Chip makers who still run 200 mm wafers must clean them in batches of 25 before furnace steps. By hand, this exposes people to hydrofluoric acid and spoils wafers. They need an enclosed automatic wet bench: dirty cassettes enter at one end, and clean, dry ones leave at the other. The treatment is ammonia with peroxide (70 °C, 10 min), dilute hydrofluoric acid (25 °C, 1 min) and hydrochloric acid with peroxide (70 °C, 10 min), each followed by a water rinse, then drying without marks.

It runs three shifts in a clean room at 20 °C. Opening a guard must stop the danger behind it, and no heater may run dry, even if the controller hangs. Wafers and slots follow SEMI M1 and E1; a full, wet cassette counts as 8 kg.

The site gives 400 V three-phase, air and nitrogen at 6 bar, water at 2.5 bar, and separate alkaline, acid and solvent exhausts at −200 Pa: 200 mm ducts from above, flange 255, eight holes on 232. Pipes are fused on at the rear: water 25, chemicals 12, drains 20, 32 and 63 mm.

We build 12 a year. Like most equipment builders we have metal and plastics fabrication, machining, painting and panel building, and can call on moulders, foundries, extruders and board makers.

| Target | Limit |
|---|---|
| Output | at least 3 cassettes an hour |
| Size, doors shut | 4.5 × 1.9 × 2.6 m |
| Mass, filled | 2000 kg |
| Liquid over wafers | at least 10 mm |
| Heating a bath from 20 to 70 °C | 45 min |
| Emptying a rinse | 10 s |
| Filtered air over tanks | 0.3–0.5 m/s |
| Current per phase | 25 A |
| Front opening for service | at least 450 mm wide |
| Burst chemical bath | held inside |
| Build cost | €250,000 |

The designer's answer:

Heights are above the floor, and x runs from the loading end.

**1. One tank for each step**

Three cassettes an hour means one every 20 minutes. The longest soak is 10 minutes, so one tank per step is enough. Three baths, three rinses, a place to wash the robot's hand and a dryer make eight stations. At a pitch of 400 mm they take 3200 mm, and the loading places bring the cabinet to 4000 mm. Doubling both hot baths would add 800 mm and break the 4.5 m limit.

Two rows of tanks would shorten the bench. But one row takes 625 mm of depth, the exhaust plenum 140, the robot's lane 380 and the services 360. A second row makes about 2.2 m, over the 1.9 m limit, and puts its tanks out of reach. I choose one row.

**2. Moving parts stay behind the wafers**

An overhead gantry would put rails and grease between the air filters and open wafers. The robot therefore runs behind the tanks, in a lane that is exhausted too. A screen parts it from the tanks, and only an arm reaches over. With the arm raised, its underside is at 1750 mm, 10 mm over the screen; at each station it comes down in a slot.

The stroke above the seats is 450 mm. A raised cassette then has its feet at 1050 mm, 153 mm over the highest pipe in its path (897 mm).

The hand is passive. Its hooks go down beside four pins on the cassette, step sideways and lift. A powered gripper would put joints into acid.

**3. A stiff beam for the robot**

The carriage needs 3540 mm between the end seats; its buffers allow 3590 mm. Allow 70 kg for robot and load, 690 N, on the longest span of 1600 mm. Two frame tubes of 50 × 50 × 2 would sag about 1.1 mm. A 200 × 100 × 4 box (I = 4.1 × 10⁶ mm⁴) sags 690 × 1600³ / (48 × 193,000 × 4.1 × 10⁶) = 0.07 mm. It has no leg at mid-length, because the middle exhaust duct passes there.

The arm's neck is 10 mm thick, to pass a 16 mm slot in the column's covers. At its shallow end, 46 mm high, the cassette's 78 N at 485 mm, with the weight of arm and hand, gives (38,000 + 18,000) / 3527 = 16 MPa.

**4. Baths that overflow, heat and filter in one loop**

Liquid rises through a perforated plate, leaves by holes near the rim and returns through pump, heater and filter. The lowest edge of the holes is at 830 mm and the wafers end at 812 mm, so 18 mm covers them.

Warming 21 L by 50 K takes 21 × 4.19 × 50 = 4400 kJ. At 3 kW that is 24 minutes, before losses. Each heater draws 13 A. Two on one phase would exceed 25 A, so each of the three has its own phase; the fullest carries 13 + 4.4 = 17.4 A.

**5. Rinses that fall away**

A 12 L/min pump would need over 90 s to empty 19 L. Each rinse instead has a 100 mm opening in its floor, shut from below by an air cylinder. The site's 63 mm pipe, with a bore of 57, sets the pace: 0.0026 m² × 0.7 × 2.0 m/s = 3.6 L/s, or about 5–6 s. The cylinder gives about 780 N, or 2.3 N per millimetre of the door's O-ring.

**6. Drying without spinning**

A spin dryer loads the wafers against their slots and needs a turning seal. I lower the cassette 250 mm into water, 23 mm over the wafers, and raise it slowly into nitrogen with alcohol vapour. The price is a fire risk, so this end has flame and vapour detectors, an extinguisher and drives for explosive zones.

**7. Air down, fumes apart**

Three filters open 1130 × 530 mm each. At 0.4 m/s they pass 3 × 0.60 × 0.4 = 0.72 m³/s. Slots behind and under the tanks draw it into three separate plenum rooms, one for each exhaust.

**8. Dear plastic only where it is wet**

The cost aim rules out PVDF for the whole interior. PVDF makes tanks, process pipes, lids, hand and cassette. PP makes the sink, trays and plenum, which see splashes and fumes; PVC makes doors and covers. The frame is 304 tube, which holds the mass down.

At 12 machines a year, moulds would serve only 36 baths. Plates are routed, the walls of baths and rinses are bent hot from one strip with one seam, and the tanks are welded together.

Each leak tray is 790 × 615 mm and on average 64 mm deep: 31 L, less 4 L for the shelf and what stands in it. The remaining 27 L has room for a bath of 21 L. Topped up to its overflow, 45 mm over the working level in its gutter, a bath holds 0.039 m² × 45 mm = 1.8 L more, which makes 22.8 L. A kerb level with the shelf would leave 23 L, too little to spare, so it stands 10 mm higher.

An open drain would let a burst bath out. Each tray under a bath therefore has a ball valve at the rear skin, which stays shut until a spill is cleared and is turned with a key. The tray under the dryer keeps an open drain, so that spilt alcohol runs off.

**9. Stops that do not rely on the controller**

Guard locks hold all end loading doors and front leaves. A safety controller cuts the robot's torque, or all heat, pumps and valves, according to what is opened. A separate small board lets a heater fire only with flow, level and a dry tray.

**Making**

- Frame: tube sawn, drilled and TIG-welded; sheet cut by laser and folded.
- Robot beam: welded and stress-relieved, then its pads are faced and tapped.
- Saddle: milled from aluminium.
- Plastics: routed, sawn or turned; pipes and tank walls bent hot.
- Instrument plates: welded in from behind and painted in place, so no screw shows.
- Bought: servos, guides, rack, ball screw, pumps, heaters, filters, valves, fans, sensors, controls, locks, castors and feet.

**Assembly**

1. Weld frame, beam, cabinet and skins; fit castors and six levelling feet.
2. Weld the sink aside, lower it through the open roof, and screw it to the feet of the robot's beam.
3. Hang the sliding doors and line the chamber.
4. Fit pumps, heaters, filters, tanks, dryer and pipes.
5. Fit exhaust ducts, screen, rails and robot.
6. Fit instruments, ceiling and controls; lay cables and hoses; add the fan units.
7. Hang doors and covers, close roof and rear, teach the stations and run on water.

**Check against the brief**

The changes called for below are not yet in the model. The first is the five guards' safety switches, with the shut-off and venting of air and nitrogen that goes with the gas panel's.

- Output: to be tested. Eight moves of roughly 20 s leave the robot ample time in 20 minutes.
- Size: met, 4088 × 1640 × 2326 mm over handles, stop button and lamp tower, the mains cable aside, within 4500 × 1900 × 2600 mm.
- Mass: to be tested. The estimate is 1500 kg dry plus 7 × 21 kg of liquid, about 1650 kg.
- Liquid over wafers: met, 18 mm in baths and rinses, 23 mm in the dryer, for at least 10 mm.
- Heating: to be tested; 24 min without losses.
- Emptying: to be tested; 5–6 s calculated.
- Air: to be tested; set for 0.4 m/s at the filters. The tanks at x 1400 and 2600 lie more than half under the 170 mm gaps between filters, and may get less. Before release a diffuser must spread the filters' air over them.
- Current: met, 17.4 A of 25 A.
- Front opening: met, 501 mm of the 450 mm needed, between pier lining and the lock pin on the leaf's edge.
- Burst bath: to be tested. The tray takes 27 L for up to 22.8 L, and its drain valve stays shut until the spill is cleared. The drain casings open below its kerb and rely on their rear seals, which are to be tested. All tray drains, the dryer's open one too, must lead to a safe place on site.
- Guards: missed at the four lower front covers and the gas panel's door. They are locked but have no switch, so pumps, heaters and gas stay on behind them. Before release, each of the five needs a safety switch that cuts heat, pumps and valves; the gas panel's must also shut off and vent air and nitrogen where they enter, which may let the rinses drain. Three things have to be worked out: the inputs, as the safety modules have only two two-channel ones free; a way for the four front leads under the tanks; and what the rinses' doors do when their air is vented. The four low end doors have neither lock nor switch, but nothing is driven or heated behind them. The other guards are to be tested.
- Dry heaters: to be tested.
- Site connections: met, with ducts of 200 mm, flanges of 255 with eight holes on 232, and pipes of 12, 20, 25, 32 and 63 mm.
- Treatment and drying marks: to be tested. The hydrofluoric bath has no cooler, so its temperature with the pump running must be worked out.
- Wafers and slots: drawn to SEMI M1 and E1, 200 × 0.725 mm and 25 slots at 6.35 mm; the welded cassette must be measured.
- Three shifts: not shown; the life of guides, ball screw, valves and seals has to be calculated.
- Cost: not costed; parts and hours must be priced against €250,000. PP and PVC for dry parts and work without moulds serve it.

A trade-off I accept: one robot stops the whole line when it fails. The rest stays open. With its drain shut, a tray can't carry off water from a pipe that splits ahead of its valve; the leak sensor reports it, but the site's water must then be shut by hand. The water inlet needs a valve that this sensor shuts. Nothing reports a tray valve left open, so it must be shut again once the tray is empty, or the next burst bath runs out. Each needs a position switch that bars filling while it is open. The lane's back wall is bare 304 and relies on the exhaust to keep hydrochloric fumes off; it needs a plastic lining. The slim neck is weak sideways, so its sway on stopping must be measured. The plenum's floor drains need traps of at least 50 mm on the building's side.

design.py (build123d, millimetres) builds the pieces and their assembly, and ends with product, the parts list, where each made piece names the folder of its shop programs. Part 1 of 7:

FILE: design.py
"""Enclosed automatic wet bench for cassettes of 25 wafers of 200 mm.

x runs along the front from the loading end, y to the rear, z up. A pair of numbers is a span, from and to.
"""

import math
from collections import Counter, defaultdict, namedtuple
from contextlib import contextmanager
from functools import cache
from itertools import combinations, cycle

from build123d import *


RIGHT, BACK, UP = Vector(1, 0, 0), Vector(0, 1, 0), Vector(0, 0, 1)
LEFT, FRONT, DOWN = -RIGHT, -BACK, -UP
ORIGIN, SIDES, CUT = (0, 0, 0), (-1, 1), Mode.SUBTRACT
CLEAR = {3: 3.4, 4: 4.5, 5: 5.5, 6: 6.6, 8: 9, 10: 11}
PITCH = {3: 0.5, 4: 0.7, 5: 0.8, 6: 1, 8: 1.25, 10: 1.5, 16: 2}
SENSOR_THREAD, SENSOR_L, SWITCH_SUNK, TAG = (12, 1), 40, 0.2, (4, 6)  # barrel sensors and the tags of door switches


def about(middle, size):
    return middle - size / 2, middle + size / 2


def onward(start, size):
    return start, start + size


def ends(span):
    """A single number is a width about the origin."""
    return tuple(sorted(span)) if isinstance(span, tuple) else about(0, span)


def mid(span):
    return (span[0] + span[1]) / 2


def extent(span):
    return span[1] - span[0]


def row(count, pitch, middle=0):
    return [middle + pitch * (k - (count - 1) / 2) for k in range(count)]


def grid(xs, ys, zs):
    xs, ys, zs = (values if isinstance(values, (list, tuple)) else [values] for values in (xs, ys, zs))
    return [(x, y, z) for x in xs for y in ys for z in zs]


def polar(r, angle):
    return r * math.cos(math.radians(angle)), r * math.sin(math.radians(angle))


def circle_of(count, d, start=45):
    return [polar(d / 2, start + 360 * k / count) for k in range(count)]


def bolt_circle(count, d, z):
    return [(x, y, z) for x, y in circle_of(count, d)]


# Flat bar that stands on edge over the span z, and is bent square at each corner of its middle line
Strip = namedtuple("Strip", "corners t z bend")


def hoop(width, length):
    """The middle line of a closed frame, with its seam in the middle of the front."""
    x, y = width / 2, length / 2
    return [(0, -y), (x, -y), (x, y), (-x, y), (-x, -y), (0, -y)]


# ---------------------------------------------------------------- sizes: the outside

LENGTH, DEPTH, HEIGHT, ROOF_DEPTH, STEP_Z, SKIRT_Z = 4000, 1560, 2140, 1250, 1975, 100
MIDDLE = LENGTH / 2
SKIN, STEP_T, ROOF_T, RETURN = 1.5, 3, 10, 25
EDGE_BREAK = 0.3
WALL_T, REAR_T = 1, 1.2  # floor, back wall and rear skin
REAR_Y = DEPTH - SKIN + REAR_T
CASTORS, CASTOR_WHEEL, CASTOR_TRAIL, CASTOR_STEM = grid([125, 1155, 2845, 3875], [75, DEPTH - 75], 0), (80, 32), 25, (16, 25)
CASTOR_RACE_Z, CASTOR_AXLE_D = SKIRT_Z - 7, 12
FEET_X, FEET_Y = row(3, 1600, MIDDLE), row(2, 900, DEPTH / 2)  # levelling feet

BAYS, BAY_W, MULLION_W, WINDOW_Z, WINDOW_R = row(3, 1280, MIDDLE), 1150, 130, (845, 1715), 100
LEAF, LEAF_LAP, PULL, PULLS = (600, 892, 8), 24, (22, 96), grid(row(2, 498), 22, 0)
LEAF_TRAVEL, JAMB_X = LEAF[0] - LEAF_LAP, LEAF[0] - LEAF_LAP / 2
TRACK_Y, TRACK_H, GROOVE, GROOVE_Y, TRACK_SCREW_X, TRACK_SCREW_Y = (3.5, 50), 25, (9, 12), (12.5, 26.5), row(3, 500), 40
LEAF_DROP = GROOVE[1] - (LEAF[1] - extent(WINDOW_Z)) / 2  # a leaf stands on the floor of its groove, under the middle of the window
GUARD_LOCK, LOCK_NOSE_D, LOCK_SCREW, LOCK_PIN = ((-12, 68), (-6, 18), 27), 12, 14, (4, 7)  # the lock's body about its nose, and its pin's thread

DOOR_T, OVERLAP, COVER_R = 10, 12, 40
FRONT_COVER, FRONT_COVER_X, FRONT_COVER_Z, FRONT_COVER_R = (735, 342), row(4, 930, MIDDLE), 352, 50
FRONT_GRIPS, LOCK_X, LOCK_THREAD, LOCK_IN = grid(row(2, 310), 54, 0), row(2, 520), (16, 1), 10
LOCK_L, CAM_LAP = DOOR_T + SKIN + 1, 14
GRIP, GRIP_HOLE = (115, 46), (104, 35)
END_COVER_Y, TALL_COVER, TALL_COVER_Z, TALL_GRIPS, SHORT_COVER, SHORT_COVER_Z = 978, (360, 865), 932, grid(0, [140, -258], 0), (360, 265), 310
END_DOOR_Y, LOADING_DOOR, LOADING_DOOR_Z, LOADING_HINGES = 394, (310, 1115), 1165, row(3, 462)
PANE, PANE_R, PANES, PANE_LAP = (205, 478, 4), 25, grid(160, row(2, 550), 0), 7
GLAZING = PANE[0] + 2 * PANE_LAP, PANE[1] + 2 * (PANES[1][1] + PANE_LAP)  # one sheet behind both windows of a leaf
HANDLE_X, HANDLE_SCREWS = 287, row(2, 64)
HINGE_W, HINGE_AXIS, HINGE_SCREW_X, HINGE_SCREW_Y, HINGE_OPEN = 64, 17, 19, row(2, 36), (160, 140)  # free, and beside a cover
LOW_DOOR, LOW_DOOR_Z, LOW_DOOR_R, LOW_GRIP_X, DOOR_GAP = (310, 336, 12), 346, 35, 252, 3
PIVOT_X, PIVOT_Z, PIVOT_SCREWS, LOW_DOOR_OPEN = 60, -10, [18, 36], 120  # concealed pivots
STRIKER, STRIKER_IN, STRIKER_X, MAGNET = (80, (-30, 12), 3), 15, 22, (12, 4)
REAR_DOOR, REAR_OPENING, REAR_DOOR_X, REAR_DOOR_Z, REAR_HINGES = (832, 1030), (780, 1000), (1290, 2650), 1270, row(2, 700)

PANEL_T, INSTRUMENT_PLATE, PLATE_X, PLATE_Z, INSTRUMENT_Y, INSTRUMENT_PITCH = 2, (1088, 252), (1197, 2846), 1963, 20, 182.5
LEFT_PANEL = list(zip(("Stop button", "Temperature controller", "Process timer", "Exhaust gauge", "Exhaust gauge"), row(5, INSTRUMENT_PITCH)))
RIGHT_PANEL = [("Buzzer", -451), *zip(("Exhaust gauge", "Filter gauge", "Process timer", "Process timer", "Temperature controller"), row(5, INSTRUMENT_PITCH, 42))]
CUT_OUTS = {"Temperature controller": (92, 92), "Process timer": (92, 45), "Exhaust gauge": (45, 45), "Filter gauge": (45, 45), "Touchscreen": (350, 232)}  # IEC 61554
BUTTON_HOLE, BUTTON_THREAD, INSTRUMENT_DEPTH = 22.5, (22, 1), 45
SCREEN_PLATE, SCREEN_AT, SCREEN, SCREEN_Y, BUTTONS = (408, 348), (0, 988, 1585), (368, 250), 30, grid(row(6, 57), -132, 0)
NAMEPLATE, NAMEPLATE_AT = (318, 62), (245, 0, 706)
TOWER_AT, TOWER_D, TOWER_FOOT, TOWER_TIER, TOWER_SCREWS = (90, 85, HEIGHT), 45, 60, 40, row(2, 80)

WELL_X, WELL_Y, WELL_W, WELL_DEPTH, WELL_POST = row(3, 1300, MIDDLE), 762, 520, 85, 16
WELL_BAY, WELL_LEDGE_X, WELL_LEDGE_H = 140, (214, 390), 10  # at its right a well runs on under the roof, over a ledge
WELL_RIM = Strip(hoop(WELL_W - 5, WELL_W - 5), 5, (WELL_DEPTH - ROOF_T, WELL_DEPTH), 10)
WELL_WALL = Strip(hoop(WELL_W - 8 + WELL_BAY, WELL_W - 8), 2, (0, WELL_RIM.z[0]), 8.5)
FAN_AT, INLET_D, INLET_HOLE, INLET_H, INLET_SCREWS = (32, 845, 0), 190, 150, 12, 176
ROOF_CLIP_X, ROOF_CLIP_IN, ROOF_CLIP_HOLE, ROOF_CLIP_THREAD = [350, 1350, 2650, 3650], 38, 8, (4, 6)
STUB_X, STUB_Y, STUB_D, STUB_WALL, STUB_Z = row(3, 1440, MIDDLE), 1400, 200, 2, (1865, 2162)
FLANGE_D, FLANGE_T, FLANGE_CIRCLE = 255, 6, 232
DAMPER_Z, DAMPER_TILT, DAMPER_SHAFT_D, DAMPER_BORE, BOSS_D, BOSS_L, BLADE_SCREWS = 2085, 35, 10, 10.5, 20, 26, row(2, 100)

# ---------------------------------------------------------------- sizes: frame and ceiling

TUBE, TUBE_WALL, TAPPED_WALL, VENT_D, PAD_T = 50, 2, 3, 4, 10
EDGE, INSET = SKIN + TUBE / 2, SKIN + TUBE
INSIDE_X = (INSET, LENGTH - INSET)
BASE_Z, TOP_RAIL_Z, STEP_RAIL_Z = onward(SKIRT_Z + PAD_T, TUBE), onward(HEIGHT - ROOF_T - TUBE, TUBE), onward(STEP_Z - STEP_T - TUBE, TUBE)
SILL_Z, HEADER_Z = onward(WINDOW_Z[0] - TRACK_H - TUBE, TUBE), onward(WINDOW_Z[1] + TRACK_H, TUBE)
FLOOR_Z, CEILING_Z, WALL_Y = BASE_Z[1] + WALL_T, 1830, onward(ROOF_DEPTH - INSET - WALL_T, WALL_T)
WALL_POST_X, END_POST_Y, END_RAIL_Z = [EDGE, 1200, 2800, LENGTH - EDGE], 765, 560
REAR_POST_X = [EDGE, *(x + side * (REAR_DOOR[0] / 2 + HINGE_SCREW_X) for x in REAR_DOOR_X for side in SIDES), LENGTH - EDGE]
REAR_SCREW_X, REAR_SCREW_Z = row(7, 640, MIDDLE), [650, REAR_DOOR_Z]
ANGLE_T, LEDGE, LEDGE_SCREW, WINDOW_JAMB, SWITCH_RISE, JAMB = 3, 50, 28, 45, 300, (25, 1020, 6)
PAN_W, PAN_Y, PAN_T, PAN_LIP, PAN_SCREW_X, PAN_GROMMETS = 1296, (58, 1194), 2, 30, row(2, 1000), grid(row(2, 1200), 126, 0)
HEPA, HEPA_Y, HOOD_W, HOOD_Y, HOOD_H = (1170, 570, 70), 447, 1180, (157, 1040), HEIGHT - WELL_DEPTH - CEILING_Z
HOOD_SCREWS = grid(row(2, HOOD_W + 32), row(2, 520, mid(HOOD_Y)), 0)
STRAP_T, STRAP_W, STRAP_H, STRAP_SCREWS, FAN_SCREWS, FAN_D = 3, 260, 95, row(2, 310), 58, 250
PAN_GASKET, HEPA_RIM = (6, 15), 20
KNIFE_EDGE = Strip(hoop(HEPA[0] - HEPA_RIM, HEPA[1] - HEPA_RIM), 2, (0, 15), 6)
GROMMET_HOLE = 32

# ---------------------------------------------------------------- sizes: plastic lining of the process chamber

LINER_T, CEILING_LINER_T, LINING_X, RAIL_LINER, LEDGE_LINER_T, JAMB_LINER = 4, 2, (65, LENGTH - 65), (8, 41), 5, 42
LINER_SCREW_X, LINER_SCREW_RISE, LINER_SCREW_EDGE = 102, 12, 17  # from a pier's middle, a window rail's middle and a rail liner's lower edge
LINER_SCREW_Z = [mid(SILL_Z) + LINER_SCREW_RISE, mid(HEADER_Z) - LINER_SCREW_RISE]
PIERS, PIER_W, PIER_FLANGE = row(4, extent(BAYS), MIDDLE), 176, 24  # the wall at each side of a bay
PIER_Y, PIER_Z = (INSET + RAIL_LINER[0], 152), (792, CEILING_Z - ANGLE_T - LEDGE_LINER_T - 1)
PIER_SCREWS = [x + side * LINER_SCREW_X for x in PIERS for side in SIDES][1:-1]

# ---------------------------------------------------------------- sizes: wet section

LOAD_X, UNLOAD_X, TANK_Y, SEAT_Z, STATION = 230, 3770, 400, 600, 400
MODULES, BULKHEADS = row(4, 2 * STATION, MIDDLE), row(5, 2 * STATION, MIDDLE)
*BATHS, WASH_X = [x - STATION / 2 for x in MODULES]
*RINSES, DRYER_X = [x + STATION / 2 for x in MODULES]
PLATE, THICK_PLATE, CORNER_R = 10, 15, 6
MODULE_W, SINK_Y, PLENUM_Y, PLENUM_Z = 2 * STATION - PLATE, (55, 680), (680, 820), 860
PLENUMS = {"Alkali": (80, 1200), "Acid": (1200, 2800), "Solvent": (2800, 3920)}
DECK_Z, SPLASH_Z, BEARER_H, KERB_Z, KERB_LIP, TRAY_FALL, SHELF_X = (735, 750), 790, 80, 230, 10, 1, (-MODULE_W / 2, -115)  # the kerb stands a lip higher than the shelf
DECK_Y, TRAY_Y, LOAD_DECK_Z = (SINK_Y[0] + THICK_PLATE, SINK_Y[1]), (SINK_Y[0] + PLATE, SINK_Y[1]), (573, 588)
LEAK_SENSOR_AT, LEAK_HOLDER_Z, DUCT_Z, DUCT_WALL = (-40, 655, 174), onward(12, PLATE), 280, 4
WET_STATIONS, EXHAUST_SLOT, LOW_SLOT_Z = (*BATHS, *RINSES, WASH_X, DRYER_X), (300, 16), 620
LANE_SCREEN_X, LANE_SCREEN_Z, ARM_SLOT_W, ARM_SLOT_Z = 100, (PLENUM_Z + PLATE, 1740), 110, 1270
SINK_LUG, SINK_LUG_X, SINK_LUG_Y = (60, 90, 12), [BULKHEADS[0], BULKHEADS[-1]], 900

# The pieces of a station have their origin on the floor under the middle of the cassette
TANK, TANK_Z, WEIR, WEIR_Z = (260, 280), (570, 840), (360, 380), (DECK_Z[1] + PLATE, 865)  # the tank's inside, the weir's outside
TANK_X_OUT, TANK_Y_OUT, UNDER_TANK, GUTTER_Y = TANK[0] / 2 + PLATE, TANK[1] / 2 + PLATE, TANK_Z[0] - PLATE, 167
TANK_SCREWS, TANK_EAR_Y = grid(row(2, 300), -203, 0), -215
WEIR_WALL = Strip(hoop(WEIR[0] - PLATE, WEIR[1] - PLATE), PLATE, WEIR_Z, 25)
TANK_WALL = WEIR_WALL._replace(corners=hoop(TANK[0] + PLATE, TANK[1] + PLATE), z=TANK_Z)
TANK_R, VORTEX_GAP = TANK_WALL.bend + PLATE / 2, 8
CHUTE, CHUTE_SLOT = Strip([(62, TANK_Y_OUT), (62, 187), (-62, 187), (-62, TANK_Y_OUT)], 6, (TANK_Z[0], DECK_Z[1]), 15), (100, 24)
SEAT_DEPTH, FOOT_X, FOOT_W, SEAT_SENSOR_Z = 3, 60, 10, SEAT_Z - 3
WAFER, WAFER_Z, SLOTS, SLOT_PITCH, FIRST_SLOT, SLOT = (200, 0.725), 111.7, 25, 6.35, 25.4, (203, 1.7)  # SEMI M1 and E1
CASSETTE, PIN_D, PIN_L, PIN_X, PIN_Z, NEST = (228, 203, 219), 10, 24, 60, 200, (310, 240, 45)
CARRIER_SIDE_T, CARRIER_END_T, CARRIER_RIM = 5, 8, (244, 206, 8)  # the rim: outside, inside, thickness
CARRIER_L, CARRIER_Z = CASSETTE[1] - 2 * CARRIER_END_T, (12, CASSETTE[2] - CARRIER_RIM[2])
MESH_D, MESH_PITCH, MESH_Z, LOUVRE_W, LOUVRES = 10, 18, 128, 14, row(7, 25)
COMB_W, COMB_ANGLE, SLOT_DEPTH, SLOT_FLARE = 12, 35, 6.5, (2.5, 60)  # the flare: depth, included angle

PIPE_D, PIPE_WALL, PIPE_BEND, NIPPLE_L = 20, 2, 40, 40
PIPE_BORE = PIPE_D - 2 * PIPE_WALL
DRAIN_D, DRAIN_WALL, DRAIN_BEND, WASTE_D, WASTE_WALL, SMALL_D, SMALL_BEND, SLEEVE_D = 32, 3, 64, 63, 3, 12, 25, 50
DRAIN_BORE = DRAIN_D - 2 * DRAIN_WALL
MAIN_D, MAIN_WALL, MAIN_X, MAIN_Y, WATER_Z, WATER_INLET_D, WATER_INLET_X = 50, 3, (730, 3210), 850, 420, 25, 2900
VALVE_W, VALVE_PORT, VALVE_PILOT, VALVE_Y, SPRAY_Y = 38, 35, 70, 100, 230
PUMP_AT, PUMP_AXIS, PUMP_INLET, PUMP_OUTLET, PUMP_SCREWS = (-130, 45, KERB_Z), 60, 35, (45, 0, 95), grid(row(2, 72), [-235, 32], 0)
HEATER_AT, HEATER_D, HEATER_H, HEATER_PORT, HEATER_SCREWS = (20, 45, KERB_Z), 110, 300, 65, [(-42, 62, 0), (42, -62, 0)]
FILTER_AT, FILTER_D, FILTER_PORTS, FILTER_SCREWS = (20, -115, 480), 90, (55, 40), row(2, 50)
DRAIN_AT, DOSING_AT, CHEMICAL_Z = (118, VALVE_Y, 215), (157, GUTTER_Y, WATER_Z), [360, 300]
MANIFOLD_Y, MANIFOLD_Z, MANIFOLD_PORTS, BOWL_WELL = (-VALVE_W / 2, 75), (-VALVE_W / 2, 80), (90, 95), (84, (-145, 43))
OVERFLOW_D, OVERFLOW_BEND, OVERFLOW_Y, OVERFLOW_Z = 25, 50, 245, (275, 845)
OVERFLOW = [*grid(DRAIN_AT[0], [WEIR[1] / 2, OVERFLOW_Y], OVERFLOW_Z[1]), *grid(DRAIN_AT[0], [OVERFLOW_Y, VALVE_Y + MANIFOLD_PORTS[0]], OVERFLOW_Z[0])]

# The lowest point of each unit in a bath's loop drains by a hose: its nipple's tip and way, and those at the drain manifold
LOOP_DRAINS = {
    "Pump": (((0, 26, 23), BACK), ((-30, 55, 25), LEFT)),
    "Heater": (((0, 67, 83), BACK), ((-30, 55, 55), LEFT)),
    "Filter": (((50, 0, -157), RIGHT), ((-8, -30, 55), FRONT)),
}
FILL_AT, SPRAY_AT, WASTE_Z = (-110, VALVE_Y, WATER_Z), (-175, SPRAY_Y, WATER_Z), 480
LEVEL_POINTS = {"WET": 15, "FULL": 30, "ROOM": 85}  # over the floor of the gutter
LEVEL_AT, PROBE_AT, BUBBLER_AT = (40, GUTTER_Y, WEIR_Z[0] + LEVEL_POINTS["WET"]), (-70, -20, TANK_Z[0] + 15), (-110, -60, UNDER_TANK)
SPRAY_Z, SPRAY_DIP, JET_D, NOZZLE_Y, NOZZLE_SPIGOT = WEIR_Z[1] + PIPE_D / 2, 30, 1.5, row(2, 110), 6
SPRAY_LOOP = [(*SPRAY_AT[:2], WATER_Z + VALVE_PORT), *((x, y, SPRAY_Z) for x, y in (SPRAY_AT[:2], (SPRAY_AT[0], -185), (-SPRAY_AT[0], -185), (-SPRAY_AT[0], 150)))]
SUCTION = [(PUMP_AT[0], GUTTER_Y, DECK_Z[1]), (PUMP_AT[0], GUTTER_Y, KERB_Z + PUMP_AXIS), (PUMP_AT[0], PUMP_AT[1] + PUMP_INLET, KERB_Z + PUMP_AXIS)]

DUMP_W, DUMP_Y, DUMP_Z, DUMP_OPENING, DUMP_BORE, DUMP_STROKE = 170, (-85, 192), (440, UNDER_TANK), 100, 130, 40
DUMP_FLANGE_D, DUMP_CAP_T, DUMP_SCREWS, CYLINDER_SCREWS, STEM_D = 195, 20, 175, 106, 20
DUMP_DOOR_D, DUMP_DOOR_T, DOOR_SEAL, CAP_SEAL, STEM_SEAL, SEAL_Z = 124, 15, (106, 4), (125, 3), (20, 3), 31
DOVETAIL_MOUTH, DOVETAIL_ROOT, DOVETAIL_DEPTH, DOVETAIL_ANGLE, DOVETAIL_ENTRY = 3.6, 6.5, 3.2, 60, 7
CAP_Z, SEAL_LEAD_IN = DUMP_Z[0] - 2 * DUMP_CAP_T, (4, 20)  # length and angle to ISO 3601-2
DUMP_WALL = WEIR_WALL._replace(corners=[(x, y + mid(DUMP_Y)) for x, y in hoop(DUMP_W - PLATE, extent(DUMP_Y) - PLATE)], z=DUMP_Z)

LID_T, KNUCKLE, KNUCKLE_L, LID_SHAFT_D, LID_SCREW_X, LID_MOTOR_SCREWS, LID_LEAD = 8, 30, 120, 14, 46, 50, 95
LID_AXIS, LID_POST_X = (0, 225, WEIR_Z[1] - KNUCKLE / 2), onward(KNUCKLE_L / 2 + 0.5, THICK_PLATE)

DRYER_Y, DRYER_Z, DRYER_LEVEL, DRYER_STROKE, DRYER_SCREWS = (-210, 160), (320, WEIR_Z[1] - PLATE), 585, 250, grid(row(2, 330), row(2, 160, -20), 0)
CRADLE_T, LIFT_ROD_D, LIFT_ROD_Y, ACTUATOR_Y, ACTUATOR_SCREWS, YOKE_Z, BUSH_D, BUSH_H = 6, 20, -177, -255, row(2, 76), 1175, 30, 50
VAPOUR_Y, VAPOUR_Z, VAPOUR_L, GAS_HOLE_X = [-150, 142], 835, TANK[0] + PLATE + 8, -180
DRYER_FILL_AT, DRYER_DRAIN_AT = (-TANK_X_OUT - NIPPLE_L - VALVE_PORT, VALVE_Y, WATER_Z), (-75, VALVE_Y, DRYER_Z[0] - PLATE - NIPPLE_L - VALVE_PORT)
STANDPIPE_X, STANDPIPE_Y, SPILL_Z = -112, 132, 215
DRYER_SPILL = [(STANDPIPE_X, STANDPIPE_Y, DRYER_Z[0] - PLATE), *grid(STANDPIPE_X, [STANDPIPE_Y, SPRAY_Y + VALVE_PORT], SPILL_Z)]
WASH_LEVEL, WASH_DRAIN_Y, BLOW_Y, BLOW_Z, BLOW_JETS = 830, 145, 140, SPRAY_Z + (PIPE_D + SMALL_D) / 2, row(8, 24, -10)
WASH_DRAIN = [(0, WASH_DRAIN_Y, DECK_Z[1]), *grid(0, [WASH_DRAIN_Y, SPRAY_Y + VALVE_PORT], 500)]  # its elbow just passes between kerb and front skin
BLOW_LOOP = [*grid(-SPRAY_AT[0], TANK_EAR_Y - 10, [700, BLOW_Z]), *((side * SPRAY_AT[0], y, BLOW_Z) for side, y in ((-1, -BLOW_Y), (1, -BLOW_Y), (1, BLOW_Y), (-1, BLOW_Y)))]
CANISTER_AT, CANISTER, CANISTER_SCREWS, RELIEF_AT = (-40, -150, KERB_Z), (140, 220), row(2, 170), (0, 105, 180)
RELIEF_VENT = (WASH_X + CANISTER_AT[0], PLENUM_Y[0], KERB_Z + RELIEF_AT[2])

# Fire protection looks into the dryer's bay through its last bulkhead
FIRE_X, DETECTOR_THREAD, DETECTOR_L, EXTINGUISHER_AXIS = BULKHEADS[-1] + PLATE / 2, (20, 1.5), 50, 62
DETECTORS = {"Flame detector": (FIRE_X, 400, 275), "Vapour detector": (FIRE_X, 500, 275)}
EXTINGUISHER_AT, EXTINGUISHER_SCREWS, HORN_D, HORN_Z = (FIRE_X, 150, FLOOR_Z), grid(PLATE, row(2, 140), 240), 16, 370

# Straight pipes from the sink to the water header, the rear bay or the spigots behind the machine
PipeRun = namedtuple("PipeRun", "d wall y places")
SPIGOT_Y, BRANCH_Y, LONG_Y, SHORT_Y = DEPTH + 40, MAIN_Y - 19.5, TANK_Y + VALVE_Y + VALVE_PORT, TANK_Y + SPRAY_Y + VALVE_PORT
CABLE_SLEEVE_X, HOSE_SLEEVE_X, SLEEVE_Z, INLET_VALVE_Y, INLET_PILOT = -140, 80, 500, 1500, (0, 25, 57)
TRAY_VALVE, TRAY_VALVE_Y = (36, 48), 1530  # the valve's body: diameter and length
LINES = {
    "Water pipe": PipeRun(PIPE_D, PIPE_WALL, (LONG_Y, BRANCH_Y), [*((x + FILL_AT[0], WATER_Z) for x in RINSES), (DRYER_X + DRYER_FILL_AT[0], WATER_Z)]),
    "Water branch": PipeRun(PIPE_D, PIPE_WALL, (SHORT_Y, BRANCH_Y), [*((x + SPRAY_AT[0], WATER_Z) for x in (*RINSES, WASH_X)), *((x + DOSING_AT[0], WATER_Z) for x in BATHS)]),
    "Water inlet": PipeRun(WATER_INLET_D, PIPE_WALL, (MAIN_Y + 18, SPIGOT_Y), [(WATER_INLET_X, WATER_Z)]),
    "Drain pipe": PipeRun(PIPE_D, PIPE_WALL, (TANK_Y + VALVE_Y + MANIFOLD_PORTS[0], SPIGOT_Y), [(x + DRAIN_AT[0], DRAIN_AT[2]) for x in BATHS]),
    "Drain casing": PipeRun(DRAIN_D, PIPE_WALL, (PLENUM_Y[0], DEPTH + 8), [(x + DRAIN_AT[0], DRAIN_AT[2]) for x in BATHS]),
    "Dryer drain pipe": PipeRun(PIPE_D, PIPE_WALL, (LONG_Y, SPIGOT_Y), [(DRYER_X + DRYER_DRAIN_AT[0], DRYER_DRAIN_AT[2])]),
    "Chemical pipe": PipeRun(SMALL_D, PIPE_WALL, (SHORT_Y, INLET_VALVE_Y), [(x + DOSING_AT[0], z) for x in BATHS for z in CHEMICAL_Z]),
    "Feed casing": PipeRun(90, 3, (PLENUM_Y[0], INLET_VALVE_Y + 15), [(x + DOSING_AT[0], mid(CHEMICAL_Z)) for x in BATHS]),
    "Waste pipe": PipeRun(WASTE_D, WASTE_WALL, (TANK_Y + DUMP_Y[1], SPIGOT_Y), [(x, WASTE_Z) for x in RINSES]),
    "Tail pipe": PipeRun(DRAIN_D, DRAIN_WALL, (SHORT_Y, SPIGOT_Y), [(WASH_X, WASH_DRAIN[-1][2]), (DRYER_X + STANDPIPE_X, SPILL_Z)]),
    "Tray drain pipe": PipeRun(PIPE_D, PIPE_WALL, (PLENUM_Y[0], TRAY_VALVE_Y), [(x, 182) for x in MODULES[:-1]]),
    "Dryer tray pipe": PipeRun(PIPE_D, PIPE_WALL, (PLENUM_Y[0], SPIGOT_Y), [(MODULES[-1], 182)]),
    "Plenum drain pipe": PipeRun(PIPE_D, PIPE_WALL, (PLENUM_Y[1] - PLATE, SPIGOT_Y), [(x, FLOOR_Z + PLATE + PIPE_BORE / 2) for x in (*RINSES[:2], WASH_X)]),
    "Cable sleeve": PipeRun(SLEEVE_D, PIPE_WALL, (PLENUM_Y[0], WALL_Y[1] + 5), [(x + u, SLEEVE_Z) for x in MODULES for u in (CABLE_SLEEVE_X, HOSE_SLEEVE_X)]),
}

# ---------------------------------------------------------------- sizes: transfer robot

LANE_Y, BEAM, BEAM_WALL, BEAM_X, BEAM_Z, BEAM_CAP_T = 990, (200, 100), 4, (70, 3930), (540, 640), 10
LEG, LEG_WALL, LEG_FOOT, LEG_X, RAIL_PAD = (50, 150), 3, (80, 200, 5), [400, 1200, 2800, 3600], (3840, 30, 12)
Guide = namedtuple("Guide", "rail_w rail_h length screws screw seat block_w block_l height across along")
TRAVEL_GUIDE = Guide(20, 17.5, RAIL_PAD[0], row(22, 180), 5, 9, 44, 77, 30, 32, 36)  # size 20
LIFT_GUIDE = Guide(15, 15, 644, row(6, 120), 4, 9.5, 34, 61, 28, 26, 26)  # size 15
RAIL_Y, RAIL_Z, TRAVEL_BLOCK_X = row(2, 150, LANE_Y), BEAM_Z[1] + RAIL_PAD[2], row(2, 144)
PINION_D, PINION_X, RACK_H, RACK_SCREWS, RACK_Y = 40, 85, 20, row(6, 360), 957  # module 2, 20 teeth
PINION_H, PINION_HUB = RACK_H - 2, (30, 10)
CARRIAGE, GEARBOX_SCREWS, MOTOR_W, MOTOR_SHAFT_D, BUFFER = (230, 196, 12), 52, 60, 14, (20, 20)
CARRIAGE_Z = onward(RAIL_Z + TRAVEL_GUIDE.height, CARRIAGE[2])
TRAVEL = (BEAM_X[0] + BUFFER[1] + CARRIAGE[0] / 2 - LOAD_X, BEAM_X[1] - BUFFER[1] - CARRIAGE[0] / 2 - LOAD_X)
LIFT = (-20, 450)
COLUMN, COLUMN_WALL, WAY_W, WAY_T, WAY_Y, WAY_Z, MOTOR_SHELF_T = (80, 80), 4, 150, 12, 988, (1008, 1812), 8
SADDLE_W, SADDLE_Y, SADDLE_Z, SADDLE_WEB_Y = 140, (928, WAY_Y - LIFT_GUIDE.height), (1160, 1340), 943
LIFT_RAIL_X, LIFT_RAIL_Z, LIFT_BLOCK_Z = row(2, 100), mid(SADDLE_Z) + mid(LIFT), row(2, 110, mid(SADDLE_Z))
SCREW_Y, SCREW_D, SCREW_LEAD, NUT_Z, SUPPORT_Z, SUPPORT_SCREW_X, LIFT_MOTOR_SCREWS = 963, 16, 10, 1200, (1082, 1750), row(2, 46), 70
NUT_SCREWS, ARM_SCREWS = grid(row(2, 40), SADDLE_Y[0], row(2, 24, NUT_Z)), grid(row(2, 44), SADDLE_Y[0], [1265, 1325])
STOP_D = 16
LIFT_STOPS = grid(LIFT_RAIL_X[1], WAY_Y, [SADDLE_Z[0] + LIFT[0] - STOP_D / 2, SADDLE_Z[1] + LIFT[1] + STOP_D / 2])
COVER_Y, COVER_SCREWS = 905, row(3, 320)
COLUMN_Y, COLUMN_FOOT, COLUMN_NECK = WAY_Y + WAY_T + COLUMN[1] / 2, (90, 90, 25), (50, 15)
SHROUD_L, SHROUD_Z, SHROUD_SLOT, SHROUD_SCREW_X, SHROUD_SCREW_Z = 3280, CARRIAGE_Z[1] + 8, (957, 1048), row(4, 1060, MIDDLE), (724, 612)
RACK_COVER_Y, RACK_COVER_T, RACK_COVER_SCREWS = (-12, 23), 3, row(2, 1260)
ARM_Y, ARM_Z, ARM_CAP_T, LUG_T = (275, 880), (1300, 1350), 5, 8
HAND_Y, HAND_SCREWS, WASHER_T, HOOK, TIE_D, TIE_Z = 107, grid(row(2, 60), 0, 1272), 1.6, 11, 20, [940, 1160]
TROUGH, TROUGH_WALL, TROUGH_X, TROUGH_Z, CHAIN_Y = (80, 40), 3, (120, MIDDLE + 30), 550, LANE_Y + 140
CHAIN_GROMMET, CHAIN_LUG_Z, CHAIN_TIE_X = (2130, WALL_Y[0], 610), 750, 20
CHAIN, CHAIN_WALL, CHAIN_PITCH, CHAIN_START, CHAIN_BEND_X = (50, 34), 2.5, 46, (30, 75), 135
CHAIN_ENDS = [(MIDDLE, CHAIN_Y, TROUGH_Z + TROUGH_WALL), (LOAD_X + CHAIN_TIE_X, CHAIN_Y, CHAIN_LUG_Z + ANGLE_T)]
CHAIN_SCREWS = grid(-CHAIN_START[0] - 10, row(2, 32), 0)

# ---------------------------------------------------------------- sizes: rear bay

CABINET_X, CABINET_W, CABINET_Y, CABINET_Z, CABINET_CAP_T = REAR_DOOR_X[0], 820, (ROOF_DEPTH - SKIN, DEPTH - SKIN), (755, 1785), 2
ENTRY_Y = 1350
MOUNTING_PLATE, MOUNTING_BAR, MOUNTING_SCREWS = (780, 960, 3), 15, grid(row(2, 740), row(2, 900), 0)
MOUNTING_AT = (CABINET_X, CABINET_Y[0] + SKIN + MOUNTING_BAR + MOUNTING_PLATE[2], mid(CABINET_Z))
GAS_PLATE, GAS_PLATE_AT = (760, 200, 3), (REAR_DOOR_X[1], CABINET_Y[0] + 3, 1050)
DIN_RAIL, DIN_RAIL_L, DIN_SCREWS, DIN_ROWS = (35, 7.5), (730, 610), row(2, 500), row(3, 290)  # EN 60715
WIRE_DUCT, WIRE_DUCT_X, WIRE_DUCT_ROWS, FINGER_PITCH, TERMINAL_Z = (60, 60), (-380, 380), row(2, 290), 25, 28
RISER_DUCT_X, RISER_DUCT_SCREWS = 350, row(2, 150)

# Devices on rails: width, height, depth; and the rows from the lowest up, each device with its tag
DEVICES = {
    "Servo drive": (45, 100, 150), "Controller": (100, 100, 75), "Safety input module": (100, 100, 75), "Sensor terminals": (140, 70, 50),
    "Stepper drive": (110, 100, 110), "Power terminals": (100, 70, 50), "Mains terminals": (45, 70, 50), "Board holder": (150, 78, 14),
    "Heater relay": (22.5, 85, 70), "Heater breaker": (18, 85, 70), "Circuit breaker": (18, 85, 70), "Contactor": (45, 85, 95),
    "Residual current device": (72, 85, 70), "Isolator": (72, 85, 70), "Output module": (100, 100, 75), "Safety controller": (110, 100, 110),
    "Fuse module": (90, 90, 70), "Power supply": (82, 100, 125), "Pump relay module": (54, 90, 70), "Fan terminals": (80, 70, 50),
    "Air regulator": (50, 100, 90), "Valve island": (400, 100, 70), "Nitrogen regulator": (50, 100, 90), "Nitrogen valve block": (110, 100, 70),
}
CABINET_ROWS = [
    {"T1": "Servo drive", "T2": "Servo drive", "A1": "Controller", "A2": "Safety input module", "X3": "Sensor terminals", "T3": "Stepper drive",
     "X2": "Power terminals", "X1": "Mains terminals"},
    {"A5": "Board holder", **{f"V{n}": "Heater relay" for n in (1, 2, 3)}, **{f"F{n}": "Heater breaker" for n in (1, 2, 3)},
     "F4": "Circuit breaker", "F5": "Circuit breaker", "F6": "Circuit breaker", "K2": "Contactor", "K1": "Contactor", "F7": "Circuit breaker",
     "F0": "Residual current device", "Q0": "Isolator"},
    {"A4": "Output module", "A3": "Safety controller", "X5": "Fuse module", "G1": "Power supply", "K3": "Pump relay module", "X4": "Fan terminals"},
]
GAS_ROW = {"R1": "Air regulator", "Y1": "Valve island", "Y2": "Nitrogen valve block", "R2": "Nitrogen regulator"}


def spread(devices, span):
    """The middle of each device, with like gaps between them."""
    widths = [DEVICES[piece][0] for piece in devices.values()]
    gap = (extent(span) - sum(widths)) / (len(widths) - 1)
    return {tag: round(span[0] + sum(widths[:k]) + k * gap + widths[k] / 2) for k, tag in enumerate(devices)}


ROW_SPANS = [about(0, DIN_RAIL_L[k] - 10) for k in (0, 1, 1, 0)]
DEVICE_X = {tag: x for devices, span in zip([*CABINET_ROWS, GAS_ROW], ROW_SPANS) for tag, x in spread(devices, span).items()}
FLOOR_ENTRIES = [CABINET_X - DEVICE_X[tag] for tag in ("T1", "A1", "A2", "X3", "T3", "X2", "X1")]
ROOF_ENTRIES = [CABINET_X - x for x in (DEVICE_X["A4"], DEVICE_X["A3"], *row(3, 44, DEVICE_X["X4"]))]
BOARD, BOARD_T, BOARD_Z = (144, 72), 1.6, 9
BOARD_PLUGS = [
    ("J1", (-62, 27), "+24V 0V"),
    ("J2", (0, -31), "FLOW1 WET1 DRY1 FLOW2 WET2 DRY2 FLOW3 WET3 DRY3 DRY4 ROOM1 ROOM2 ROOM3"),
    ("J3", (25, 31), "HEAT1 FIRE1 HEAT2 FIRE2 HEAT3 FIRE3 TEST_C TIGHT RUN1 PUMP1 RUN2 PUMP2 RUN3 PUMP3"),
]
SUPPLY_Z, GLAND_THREAD, MAINS_D, EARTH_AT = 620, (25, 1.5), 14.8, (CABINET_X - CABINET_W / 2 + SKIN, 1400, 1060)
MAINS_AT, UNIONS = (FLOOR_ENTRIES[-1], REAR_Y, SUPPLY_Z), [(GAS_PLATE_AT[0] - DEVICE_X[tag], REAR_Y, SUPPLY_Z) for tag in ("R1", "R2")]

TIE_BAR, CABLE_BAR_Z, HOSE_BAR_Z, ATTIC_BAR_Z, END_BAR_Y, ENTRY_BAR_Y, ENTRY_BAR_IN = (20, 5), 590, 690, 1900, 818, ENTRY_Y - 10, 20
UNDER_BAR_Z = CEILING_Z + PAN_LIP - 3
END_LEDGE_W, LIP_TIES, JAMB_TIES, JAMB_TIE_Y = 62, row(4, 300, 700), row(4, 280), 36
HOSE_ARM, HOSE_ARM_AT, SEAL_BORE = (15, 250), (-22, SINK_Y[1], 495), 13
END_GROMMETS, END_TIES_FROM, EXHAUST_SENSOR_Z = grid(row(2, LENGTH - 200, MIDDLE), WALL_Y[0], 270), 380, 780


# ---------------------------------------------------------------- features


def prism(axis, corners, span, mode=Mode.ADD):
    """An outline in the two other coordinates, extruded over a span of the axis. A third number rounds its corner."""
    low, high = ends(span)
    plane = {"x": Plane.YZ.offset(low), "y": Plane.XZ.offset(-high), "z": Plane.XY.offset(low)}[axis]
    with BuildSketch(plane) as outline:
        Polygon(*[corner[:2] for corner in corners], align=None)
        for u, v, r in (corner for corner in corners if any(corner[2:])):
            fillet(outline.vertices().sort_by_distance((u, v, 0))[0], r)
    extrude(outline.sketch, amount=high - low, dir=plane.z_dir, mode=mode)


def block(x, y, z, r=0, axis="z", mode=Mode.ADD):
    """A block over three spans; r rounds the edges along the axis."""
    spans = {"x": ends(x), "y": ends(y), "z": ends(z)}
    along = spans.pop(axis)
    (u0, u1), (v0, v1) = spans.values()
    prism(axis, [(u0, v0, r), (u1, v0, r), (u1, v1, r), (u0, v1, r)], along, mode)


def pocket(x, y, z, r=0, axis="z"):
    block(x, y, z, r, axis, CUT)


def rods(places, way, d, length, mode=Mode.ADD):
    places = places if isinstance(places, list) else [places]
    with Locations(*[Plane(place, z_dir=way).location for place in places]):
        Cylinder(d / 2, length, align=(Align.CENTER, Align.CENTER, Align.MIN), mode=mode)


def holes(places, way, d, depth):
    rods(places, way, d, depth, CUT)


def shifted(places, x=0, y=0, z=0):
    return [Vector(place) + (x, y, z) for place in places]


def turned(profile, mode=Mode.ADD):
    """A profile of (radius, z), revolved about the z axis."""
    with BuildSketch(Plane.XZ) as half:
        Polygon(*profile, align=None)
    revolve(half.sketch, Axis.Z, mode=mode)


def ring(inner, outer, z, mode=Mode.ADD):
    low, high = ends(z)
    turned([(inner / 2, low), (outer / 2, low), (outer / 2, high), (inner / 2, high)], mode)


def hexagon(flats, z, mode=Mode.ADD):
    prism("z", circle_of(6, 2 * flats / math.sqrt(3), 0), z, mode)


def folded(axis, line, t, span):
    """Sheet with square bends of inside radius t: one face follows the line, and the metal lies to its left."""
    points = [Vector(point) for point in line]
    normals = [UP.cross((b - a).normalized()) for a, b in zip(points, points[1:])]
    near, far = [(points[0], 0)], [(points[0] + normals[0] * t, 0)]
    for point, before, after in zip(points[1:], normals, normals[1:]):
        turns_left = before.cross(after).Z > 0
        near.append((point, 2 * t if turns_left else t))
        far.append((point + (before + after) * t, t if turns_left else 2 * t))
    outline = [*near, (points[-1], 0), (points[-1] + normals[-1] * t, 0), *far[::-1]]
    prism(axis, [(point.X, point.Y, r) for point, r in outline], span)


def break_edges(*sides):
    """The cut edges round a sheet's outer faces, where a hand meets them. They are broken before it is polished or painted."""
    folds = [edge for face in faces().filter_by(GeomType.CYLINDER) for edge in face.edges().filter_by(GeomType.LINE)]
    outer = [edge for side in sides for edge in faces().filter_by(Plane(ORIGIN, z_dir=side)).sort_by(Axis(ORIGIN, side))[-1].edges()]
    chamfer([edge for edge in outer if not edge.is_closed and edge not in folds], EDGE_BREAK)


def break_skirt(inward):
    """A hand also reaches behind the lower edge of a skin."""
    chamfer(edges().group_by(Axis.Z)[0].sort_by(Axis(ORIGIN, inward))[-1], EDGE_BREAK)


def box_tube(length, wall=TUBE_WALL, size=(TUBE, TUBE)):
    """Along z, with a vent for welding."""
    block(*size, (0, length), 2 * wall)
    pocket(size[0] - 2 * wall, size[1] - 2 * wall, (0, length), wall)
    holes((size[0] / 2, 0, 1.5 * TUBE), LEFT, VENT_D, wall)


def angle_bar(leg, length, t=ANGLE_T):
    prism("z", [(0, 0), (leg, 0), (leg, t), (t, t), (t, leg), (0, leg)], (0, length))


def pipe(length, d=PIPE_D, wall=PIPE_WALL):
    ring(d - 2 * wall, d, (0, length))


def bent_pipe(corners, d=PIPE_D, wall=PIPE_WALL, bend=PIPE_BEND):
    with BuildLine() as path:
        FilletPolyline(*corners, radius=bend)
    with BuildSketch(Plane(corners[0], z_dir=Vector(corners[1]) - corners[0])) as section:
        Circle(d / 2)
        Circle(d / 2 - wall, mode=CUT)
    sweep(section.sketch, path.wire())


def bent_strip(strip, mode=Mode.ADD):
    xs, ys = zip(*strip.corners)
    closed = strip.corners[0] == strip.corners[-1]
    width, length = extent((min(xs), max(xs))), extent((min(ys), max(ys))) * (1 if closed else 2)
    with BuildSketch(Plane.XY.offset(strip.z[0])) as band:
        with Locations((0, max(ys) - length / 2)):
            RectangleRounded(width + strip.t, length + strip.t, strip.bend + strip.t / 2)
            RectangleRounded(width - strip.t, length - strip.t, strip.bend - strip.t / 2, mode=CUT)
            if not closed:
                Rectangle(2 * width, length, align=(Align.CENTER, Align.MAX), mode=CUT)
    extrude(band.sketch, amount=extent(strip.z), mode=mode)


def line_pipe(name):
    line = LINES[name]
    pipe(extent(line.y), line.d, line.wall)


def line_holes(x, y, play):
    """Holes for the straight pipes that cross a wall with these spans."""
    for line in LINES.values():
        places = [(u, y[0], z) for u, z in line.places if x[0] < u < x[1]]
        if places and line.y[0] < mid(y) < line.y[1]:
            holes(places, BACK, line.d + play, extent(y))


def snap_body(width, height, depth, panel):
    """What stands behind a bezel on z = 0: a body in the cut-out, with a sprung barb on each side behind the panel."""
    block(width - 0.4, height - 0.4, (-depth, 0), 4)
    for side in SIDES:
        edge = side * (width / 2 - 0.2)
        prism("y", [(edge, -panel), (edge + side * 0.7, -panel), (edge, -panel - 5)], height / 3)


def thread(d, start, way, length, male=False):
    d, pitch = d if isinstance(d, tuple) else (d, PITCH[d])
    return {"male": male, "d": d, "pitch": pitch, "from": list(start), "to": list(Vector(start) + way * length)}


def tapped(d, places, way, length):
    return [thread(d, place, way, length) for place in places]


def stud(d, start, way, length):
    return [thread(d, start, way, length, True)]


# ---------------------------------------------------------------- frame and skins


def make_long_rail():
    with BuildPart() as p:
        box_tube(LENGTH - 2 * SKIN)
    return p.part


def make_roof_rail():
    with BuildPart() as p:
        box_tube(LENGTH - 2 * SKIN)
        holes(grid(-TUBE / 2, ROOF_CLIP_IN - EDGE, [x - SKIN for x in ROOF_CLIP_X]), RIGHT, ROOF_CLIP_HOLE, TUBE_WALL)
    return p.part


def make_rear_rail():
    with BuildPart() as p:
        box_tube(LENGTH - 2 * SKIN, TAPPED_WALL)
        holes(grid(0, TUBE / 2, [x - SKIN for x in REAR_SCREW_X]), FRONT, 5, TAPPED_WALL)
    return p.part


def make_floor_bearer():
    with BuildPart() as p:
        box_tube(DEPTH - 2 * INSET)
        holes(grid(TUBE / 2, 0, [y - INSET for y in FEET_Y]), LEFT, CASTOR_STEM[0] + 2, TUBE_WALL)
    return p.part


def make_cross_member():
    with BuildPart() as p:
        box_tube(ROOF_DEPTH - 2 * INSET)
    return p.part


def make_rear_cross_member():
    with BuildPart() as p:
        box_tube(DEPTH - ROOF_DEPTH - 2 * TUBE)
    return p.part


def make_post():
    with BuildPart() as p:
        box_tube(TOP_RAIL_Z[0] - BASE_Z[1])
    return p.part


def make_rear_post():
    with BuildPart() as p:
        box_tube(STEP_RAIL_Z[0] - BASE_Z[1], TAPPED_WALL)
        heights = [*REAR_SCREW_Z, *(REAR_DOOR_Z + z + step for z in REAR_HINGES for step in HINGE_SCREW_Y)]
        holes(grid(0, TUBE / 2, [z - BASE_Z[1] for z in heights]), FRONT, 5, TAPPED_WALL)
    return p.part


def make_sill_post():
    with BuildPart() as p:
        box_tube(SILL_Z[0] - BASE_Z[1])
    return p.part


def make_header_post():
    with BuildPart() as p:
        box_tube(TOP_RAIL_Z[0] - HEADER_Z[1])
    return p.part


def make_end_rail():
    with BuildPart() as p:
        box_tube(END_POST_Y - TUBE / 2 - INSET)
    return p.part


def make_window_rail():
    with BuildPart() as p:
        box_tube(extent(INSIDE_X), TAPPED_WALL)
        holes(grid(TRACK_SCREW_Y - EDGE, TUBE / 2, [bay + x - INSET for bay in BAYS for x in TRACK_SCREW_X]), FRONT, 5, TAPPED_WALL)
        holes(grid(TUBE / 2, LINER_SCREW_RISE, [x - INSET for x in PIER_SCREWS]), LEFT, 5, TAPPED_WALL)
    return p.part

def window_jamb(groove):
    """Its guard lock stands in line with the leaf that runs in that groove."""
    height, y = HEADER_Z[0] - SILL_Z[1], GROOVE_Y[groove] - 2 * SKIN
    angle_bar(WINDOW_JAMB, height)
    holes((0, y, height / 2 + SWITCH_RISE), RIGHT, LOCK_NOSE_D, ANGLE_T)
    holes((0, y, height / 2 + SWITCH_RISE + LOCK_SCREW), RIGHT, 4, ANGLE_T)
    holes(grid(0, JAMB_TIE_Y, [height / 2 + z for z in JAMB_TIES]), RIGHT, CLEAR[6], ANGLE_T)


def make_window_jamb():
    with BuildPart() as p:
        window_jamb(0)
    return p.part


def make_left_window_jamb():
    with BuildPart() as p:
        window_jamb(1)
    return p.part


def make_ceiling_ledge():
    with BuildPart() as p:
        angle_bar(LEDGE, extent(INSIDE_X))
        holes(grid(0, LEDGE_SCREW, [well + x - INSET for well in WELL_X for x in PAN_SCREW_X]), RIGHT, 5, ANGLE_T)
    return p.part


def make_end_ledge():
    """Shuts the ceiling against an end skin."""
    with BuildPart() as p:
        block((0, TUBE), (INSET, WALL_Y[0]), ANGLE_T)
        block((0, END_LEDGE_W), (INSET + LEDGE + 1, WALL_Y[0] - LEDGE - 1), ANGLE_T)
        pocket((0, TUBE), about(END_POST_Y, TUBE + 1), ANGLE_T)
    return p.part


def make_castor_pad():
    """Lies under a rail and a floor bearer, in the corner between them."""
    with BuildPart() as p:
        block((-110, 40), (-65, 40), PAD_T, 10)
        holes(DOWN * PAD_T / 2, UP, CASTOR_STEM[0], PAD_T)
    return p.part


def make_foot_pad():
    with BuildPart() as p:
        block(66, 66, (0, PAD_T), 10)
        holes(ORIGIN, UP, CASTOR_STEM[0], PAD_T)
    return p.part


def make_levelling_foot():
    """With its lock nut. It is screwed up into the floor bearer before the bench is rolled."""
    with BuildPart() as p:
        turned([(0, 0), (40, 0), (40, 6), (14, 18), (0, 18)])
        hexagon(17, (18, 30))
        rods(ORIGIN, UP, CASTOR_STEM[0], SKIRT_Z + 30)
        hexagon(24, (SKIRT_Z - 8, SKIRT_Z))
    return p.part


def make_castor_stem():
    """The upper race of the swivel, with its stem and kingpin."""
    with BuildPart() as p:
        turned([(0, CASTOR_RACE_Z), (38, CASTOR_RACE_Z), (30, SKIRT_Z), (0, SKIRT_Z)])
        rods((0, 0, SKIRT_Z), UP, *CASTOR_STEM)
        rods((0, 0, CASTOR_RACE_Z), DOWN, 20, 9)
    return p.part


def make_castor_fork():
    with BuildPart() as p:
        axle = CASTOR_WHEEL[0] / 2
        ring(20.1, 76, (SKIRT_Z - 16, CASTOR_RACE_Z))
        for side in SIDES:
            prism("y", [(30, SKIRT_Z - 12), (-30, SKIRT_Z - 12), (-CASTOR_TRAIL - 16, axle - 14, 10), (2, axle - 14, 20)], about(side * 19, 4))
        rods((-CASTOR_TRAIL, -25, axle), BACK, CASTOR_AXLE_D, 50)
    return p.part


def make_castor_wheel():
    with BuildPart() as p:
        d, width = CASTOR_WHEEL
        rods((0, -width / 2, 0), BACK, d, width)
        fillet(p.edges().filter_by(GeomType.CIRCLE), 5)
        rods((0, -width / 2 - 0.8, 0), BACK, 24, width + 1.6)
        holes((0, -width, 0), BACK, CASTOR_AXLE_D + 0.1, 2 * width)
    return p.part


def make_floor_sheet():
    with BuildPart() as p:
        block(INSIDE_X, (INSET, DEPTH - INSET), (0, WALL_T))
        for x in WALL_POST_X[1:-1]:
            pocket(about(x, TUBE + 1), about(ROOF_DEPTH - EDGE, TUBE + 1), (0, WALL_T))
    return p.part


def make_back_wall():
    """Parts the robot's lane from the rear bay."""
    with BuildPart() as p:
        block((EDGE, LENGTH - EDGE), WALL_Y, (FLOOR_Z, CEILING_Z))
        line_holes(INSIDE_X, WALL_Y, 2)
        holes(grid(STUB_X, WALL_Y[0], DUCT_Z), BACK, STUB_D + 2, WALL_T)
        holes([CHAIN_GROMMET, *END_GROMMETS], BACK, GROMMET_HOLE, WALL_T)
    return p.part


def make_front_skin():
    with BuildPart() as p:
        folded("x", [(RETURN, HEIGHT), (0, HEIGHT), (0, SKIRT_Z)], SKIN, (0, LENGTH))
        pocket((BAYS[0] - BAY_W / 2, BAYS[-1] + BAY_W / 2), (0, SKIN), WINDOW_Z, WINDOW_R, "y")
        for x in FRONT_COVER_X:
            pocket(about(x, FRONT_COVER[0] - 2 * OVERLAP), (0, SKIN), about(FRONT_COVER_Z, FRONT_COVER[1] - 2 * OVERLAP), FRONT_COVER_R - OVERLAP, "y")
        for x in PLATE_X:
            pocket(about(x, INSTRUMENT_PLATE[0] - 100), (0, SKIN), about(PLATE_Z + INSTRUMENT_Y, 130), 10, "y")
        break_edges(FRONT, UP)
        break_skirt(BACK)
    return p.part


def end_skin():
    """The far end has the doors and covers of the near one."""
    top, rear = HEIGHT - 3 * SKIN, ROOF_DEPTH
    prism("x", [(SKIN, SKIRT_Z), (DEPTH - SKIN, SKIRT_Z), (DEPTH - SKIN, STEP_Z), (rear, STEP_Z), (rear, top), (SKIN, top)], (0, SKIN))
    folded("y", [(RETURN, HEIGHT), (0, HEIGHT), (0, top - RETURN)], SKIN, (RETURN + 0.5, rear - RETURN - 0.5))
    for y, z, (width, height) in (
        (END_COVER_Y, TALL_COVER_Z, TALL_COVER),
        (END_COVER_Y, SHORT_COVER_Z, SHORT_COVER),
        (END_DOOR_Y, LOADING_DOOR_Z, (2 * LOADING_DOOR[0], LOADING_DOOR[1])),
    ):
        pocket((0, SKIN), about(y, width - 2 * OVERLAP), about(z, height - 2 * OVERLAP), COVER_R - OVERLAP, "x")
    pocket((0, SKIN), about(END_DOOR_Y, 2 * (LOW_DOOR[0] + DOOR_GAP)), about(LOW_DOOR_Z, LOW_DOOR[1] + 2 * DOOR_GAP), LOW_DOOR_R + DOOR_GAP, "x")
    heights = [LOADING_DOOR_Z + z + step for z in LOADING_HINGES for step in HINGE_SCREW_Y]
    holes(grid(0, row(2, 2 * (LOADING_DOOR[0] + HINGE_SCREW_X), END_DOOR_Y), heights), RIGHT, CLEAR[6], SKIN)


def make_loading_end_skin():
    with BuildPart() as p:
        end_skin()
        pocket((0, SKIN), about(SCREEN_AT[1], SCREEN_PLATE[0] - 36), about(SCREEN_AT[2], SCREEN_PLATE[1] - 36), 10, "x")
        break_edges(LEFT, UP)
        break_skirt(RIGHT)
    return p.part


def make_unloading_end_skin():
    with BuildPart() as p:
        end_skin()
        mirror(about=Plane.YZ, mode=Mode.REPLACE)
        break_edges(RIGHT, UP)
        break_skirt(LEFT)
    return p.part


def make_step_riser():
    with BuildPart() as p:
        folded("x", [(ROOF_DEPTH, STEP_Z), (ROOF_DEPTH, HEIGHT), (ROOF_DEPTH - RETURN, HEIGHT)], SKIN, (SKIN, LENGTH - SKIN))
        break_edges(BACK, UP)
    return p.part


def make_step_skin():
    with BuildPart() as p:
        block((SKIN, LENGTH - SKIN), CABINET_Y, (-STEP_T, 0))
        for x in STUB_X:
            holes((x, STUB_Y, 0), DOWN, STUB_D + 2, STEP_T)
            holes(shifted(bolt_circle(4, FLANGE_CIRCLE, 0), x, STUB_Y), DOWN, 5, STEP_T)
    return p.part


def rear_screws():
    return [*grid(REAR_SCREW_X, REAR_Y, [mid(BASE_Z), mid(STEP_RAIL_Z)]), *grid(REAR_POST_X, REAR_Y, REAR_SCREW_Z)]
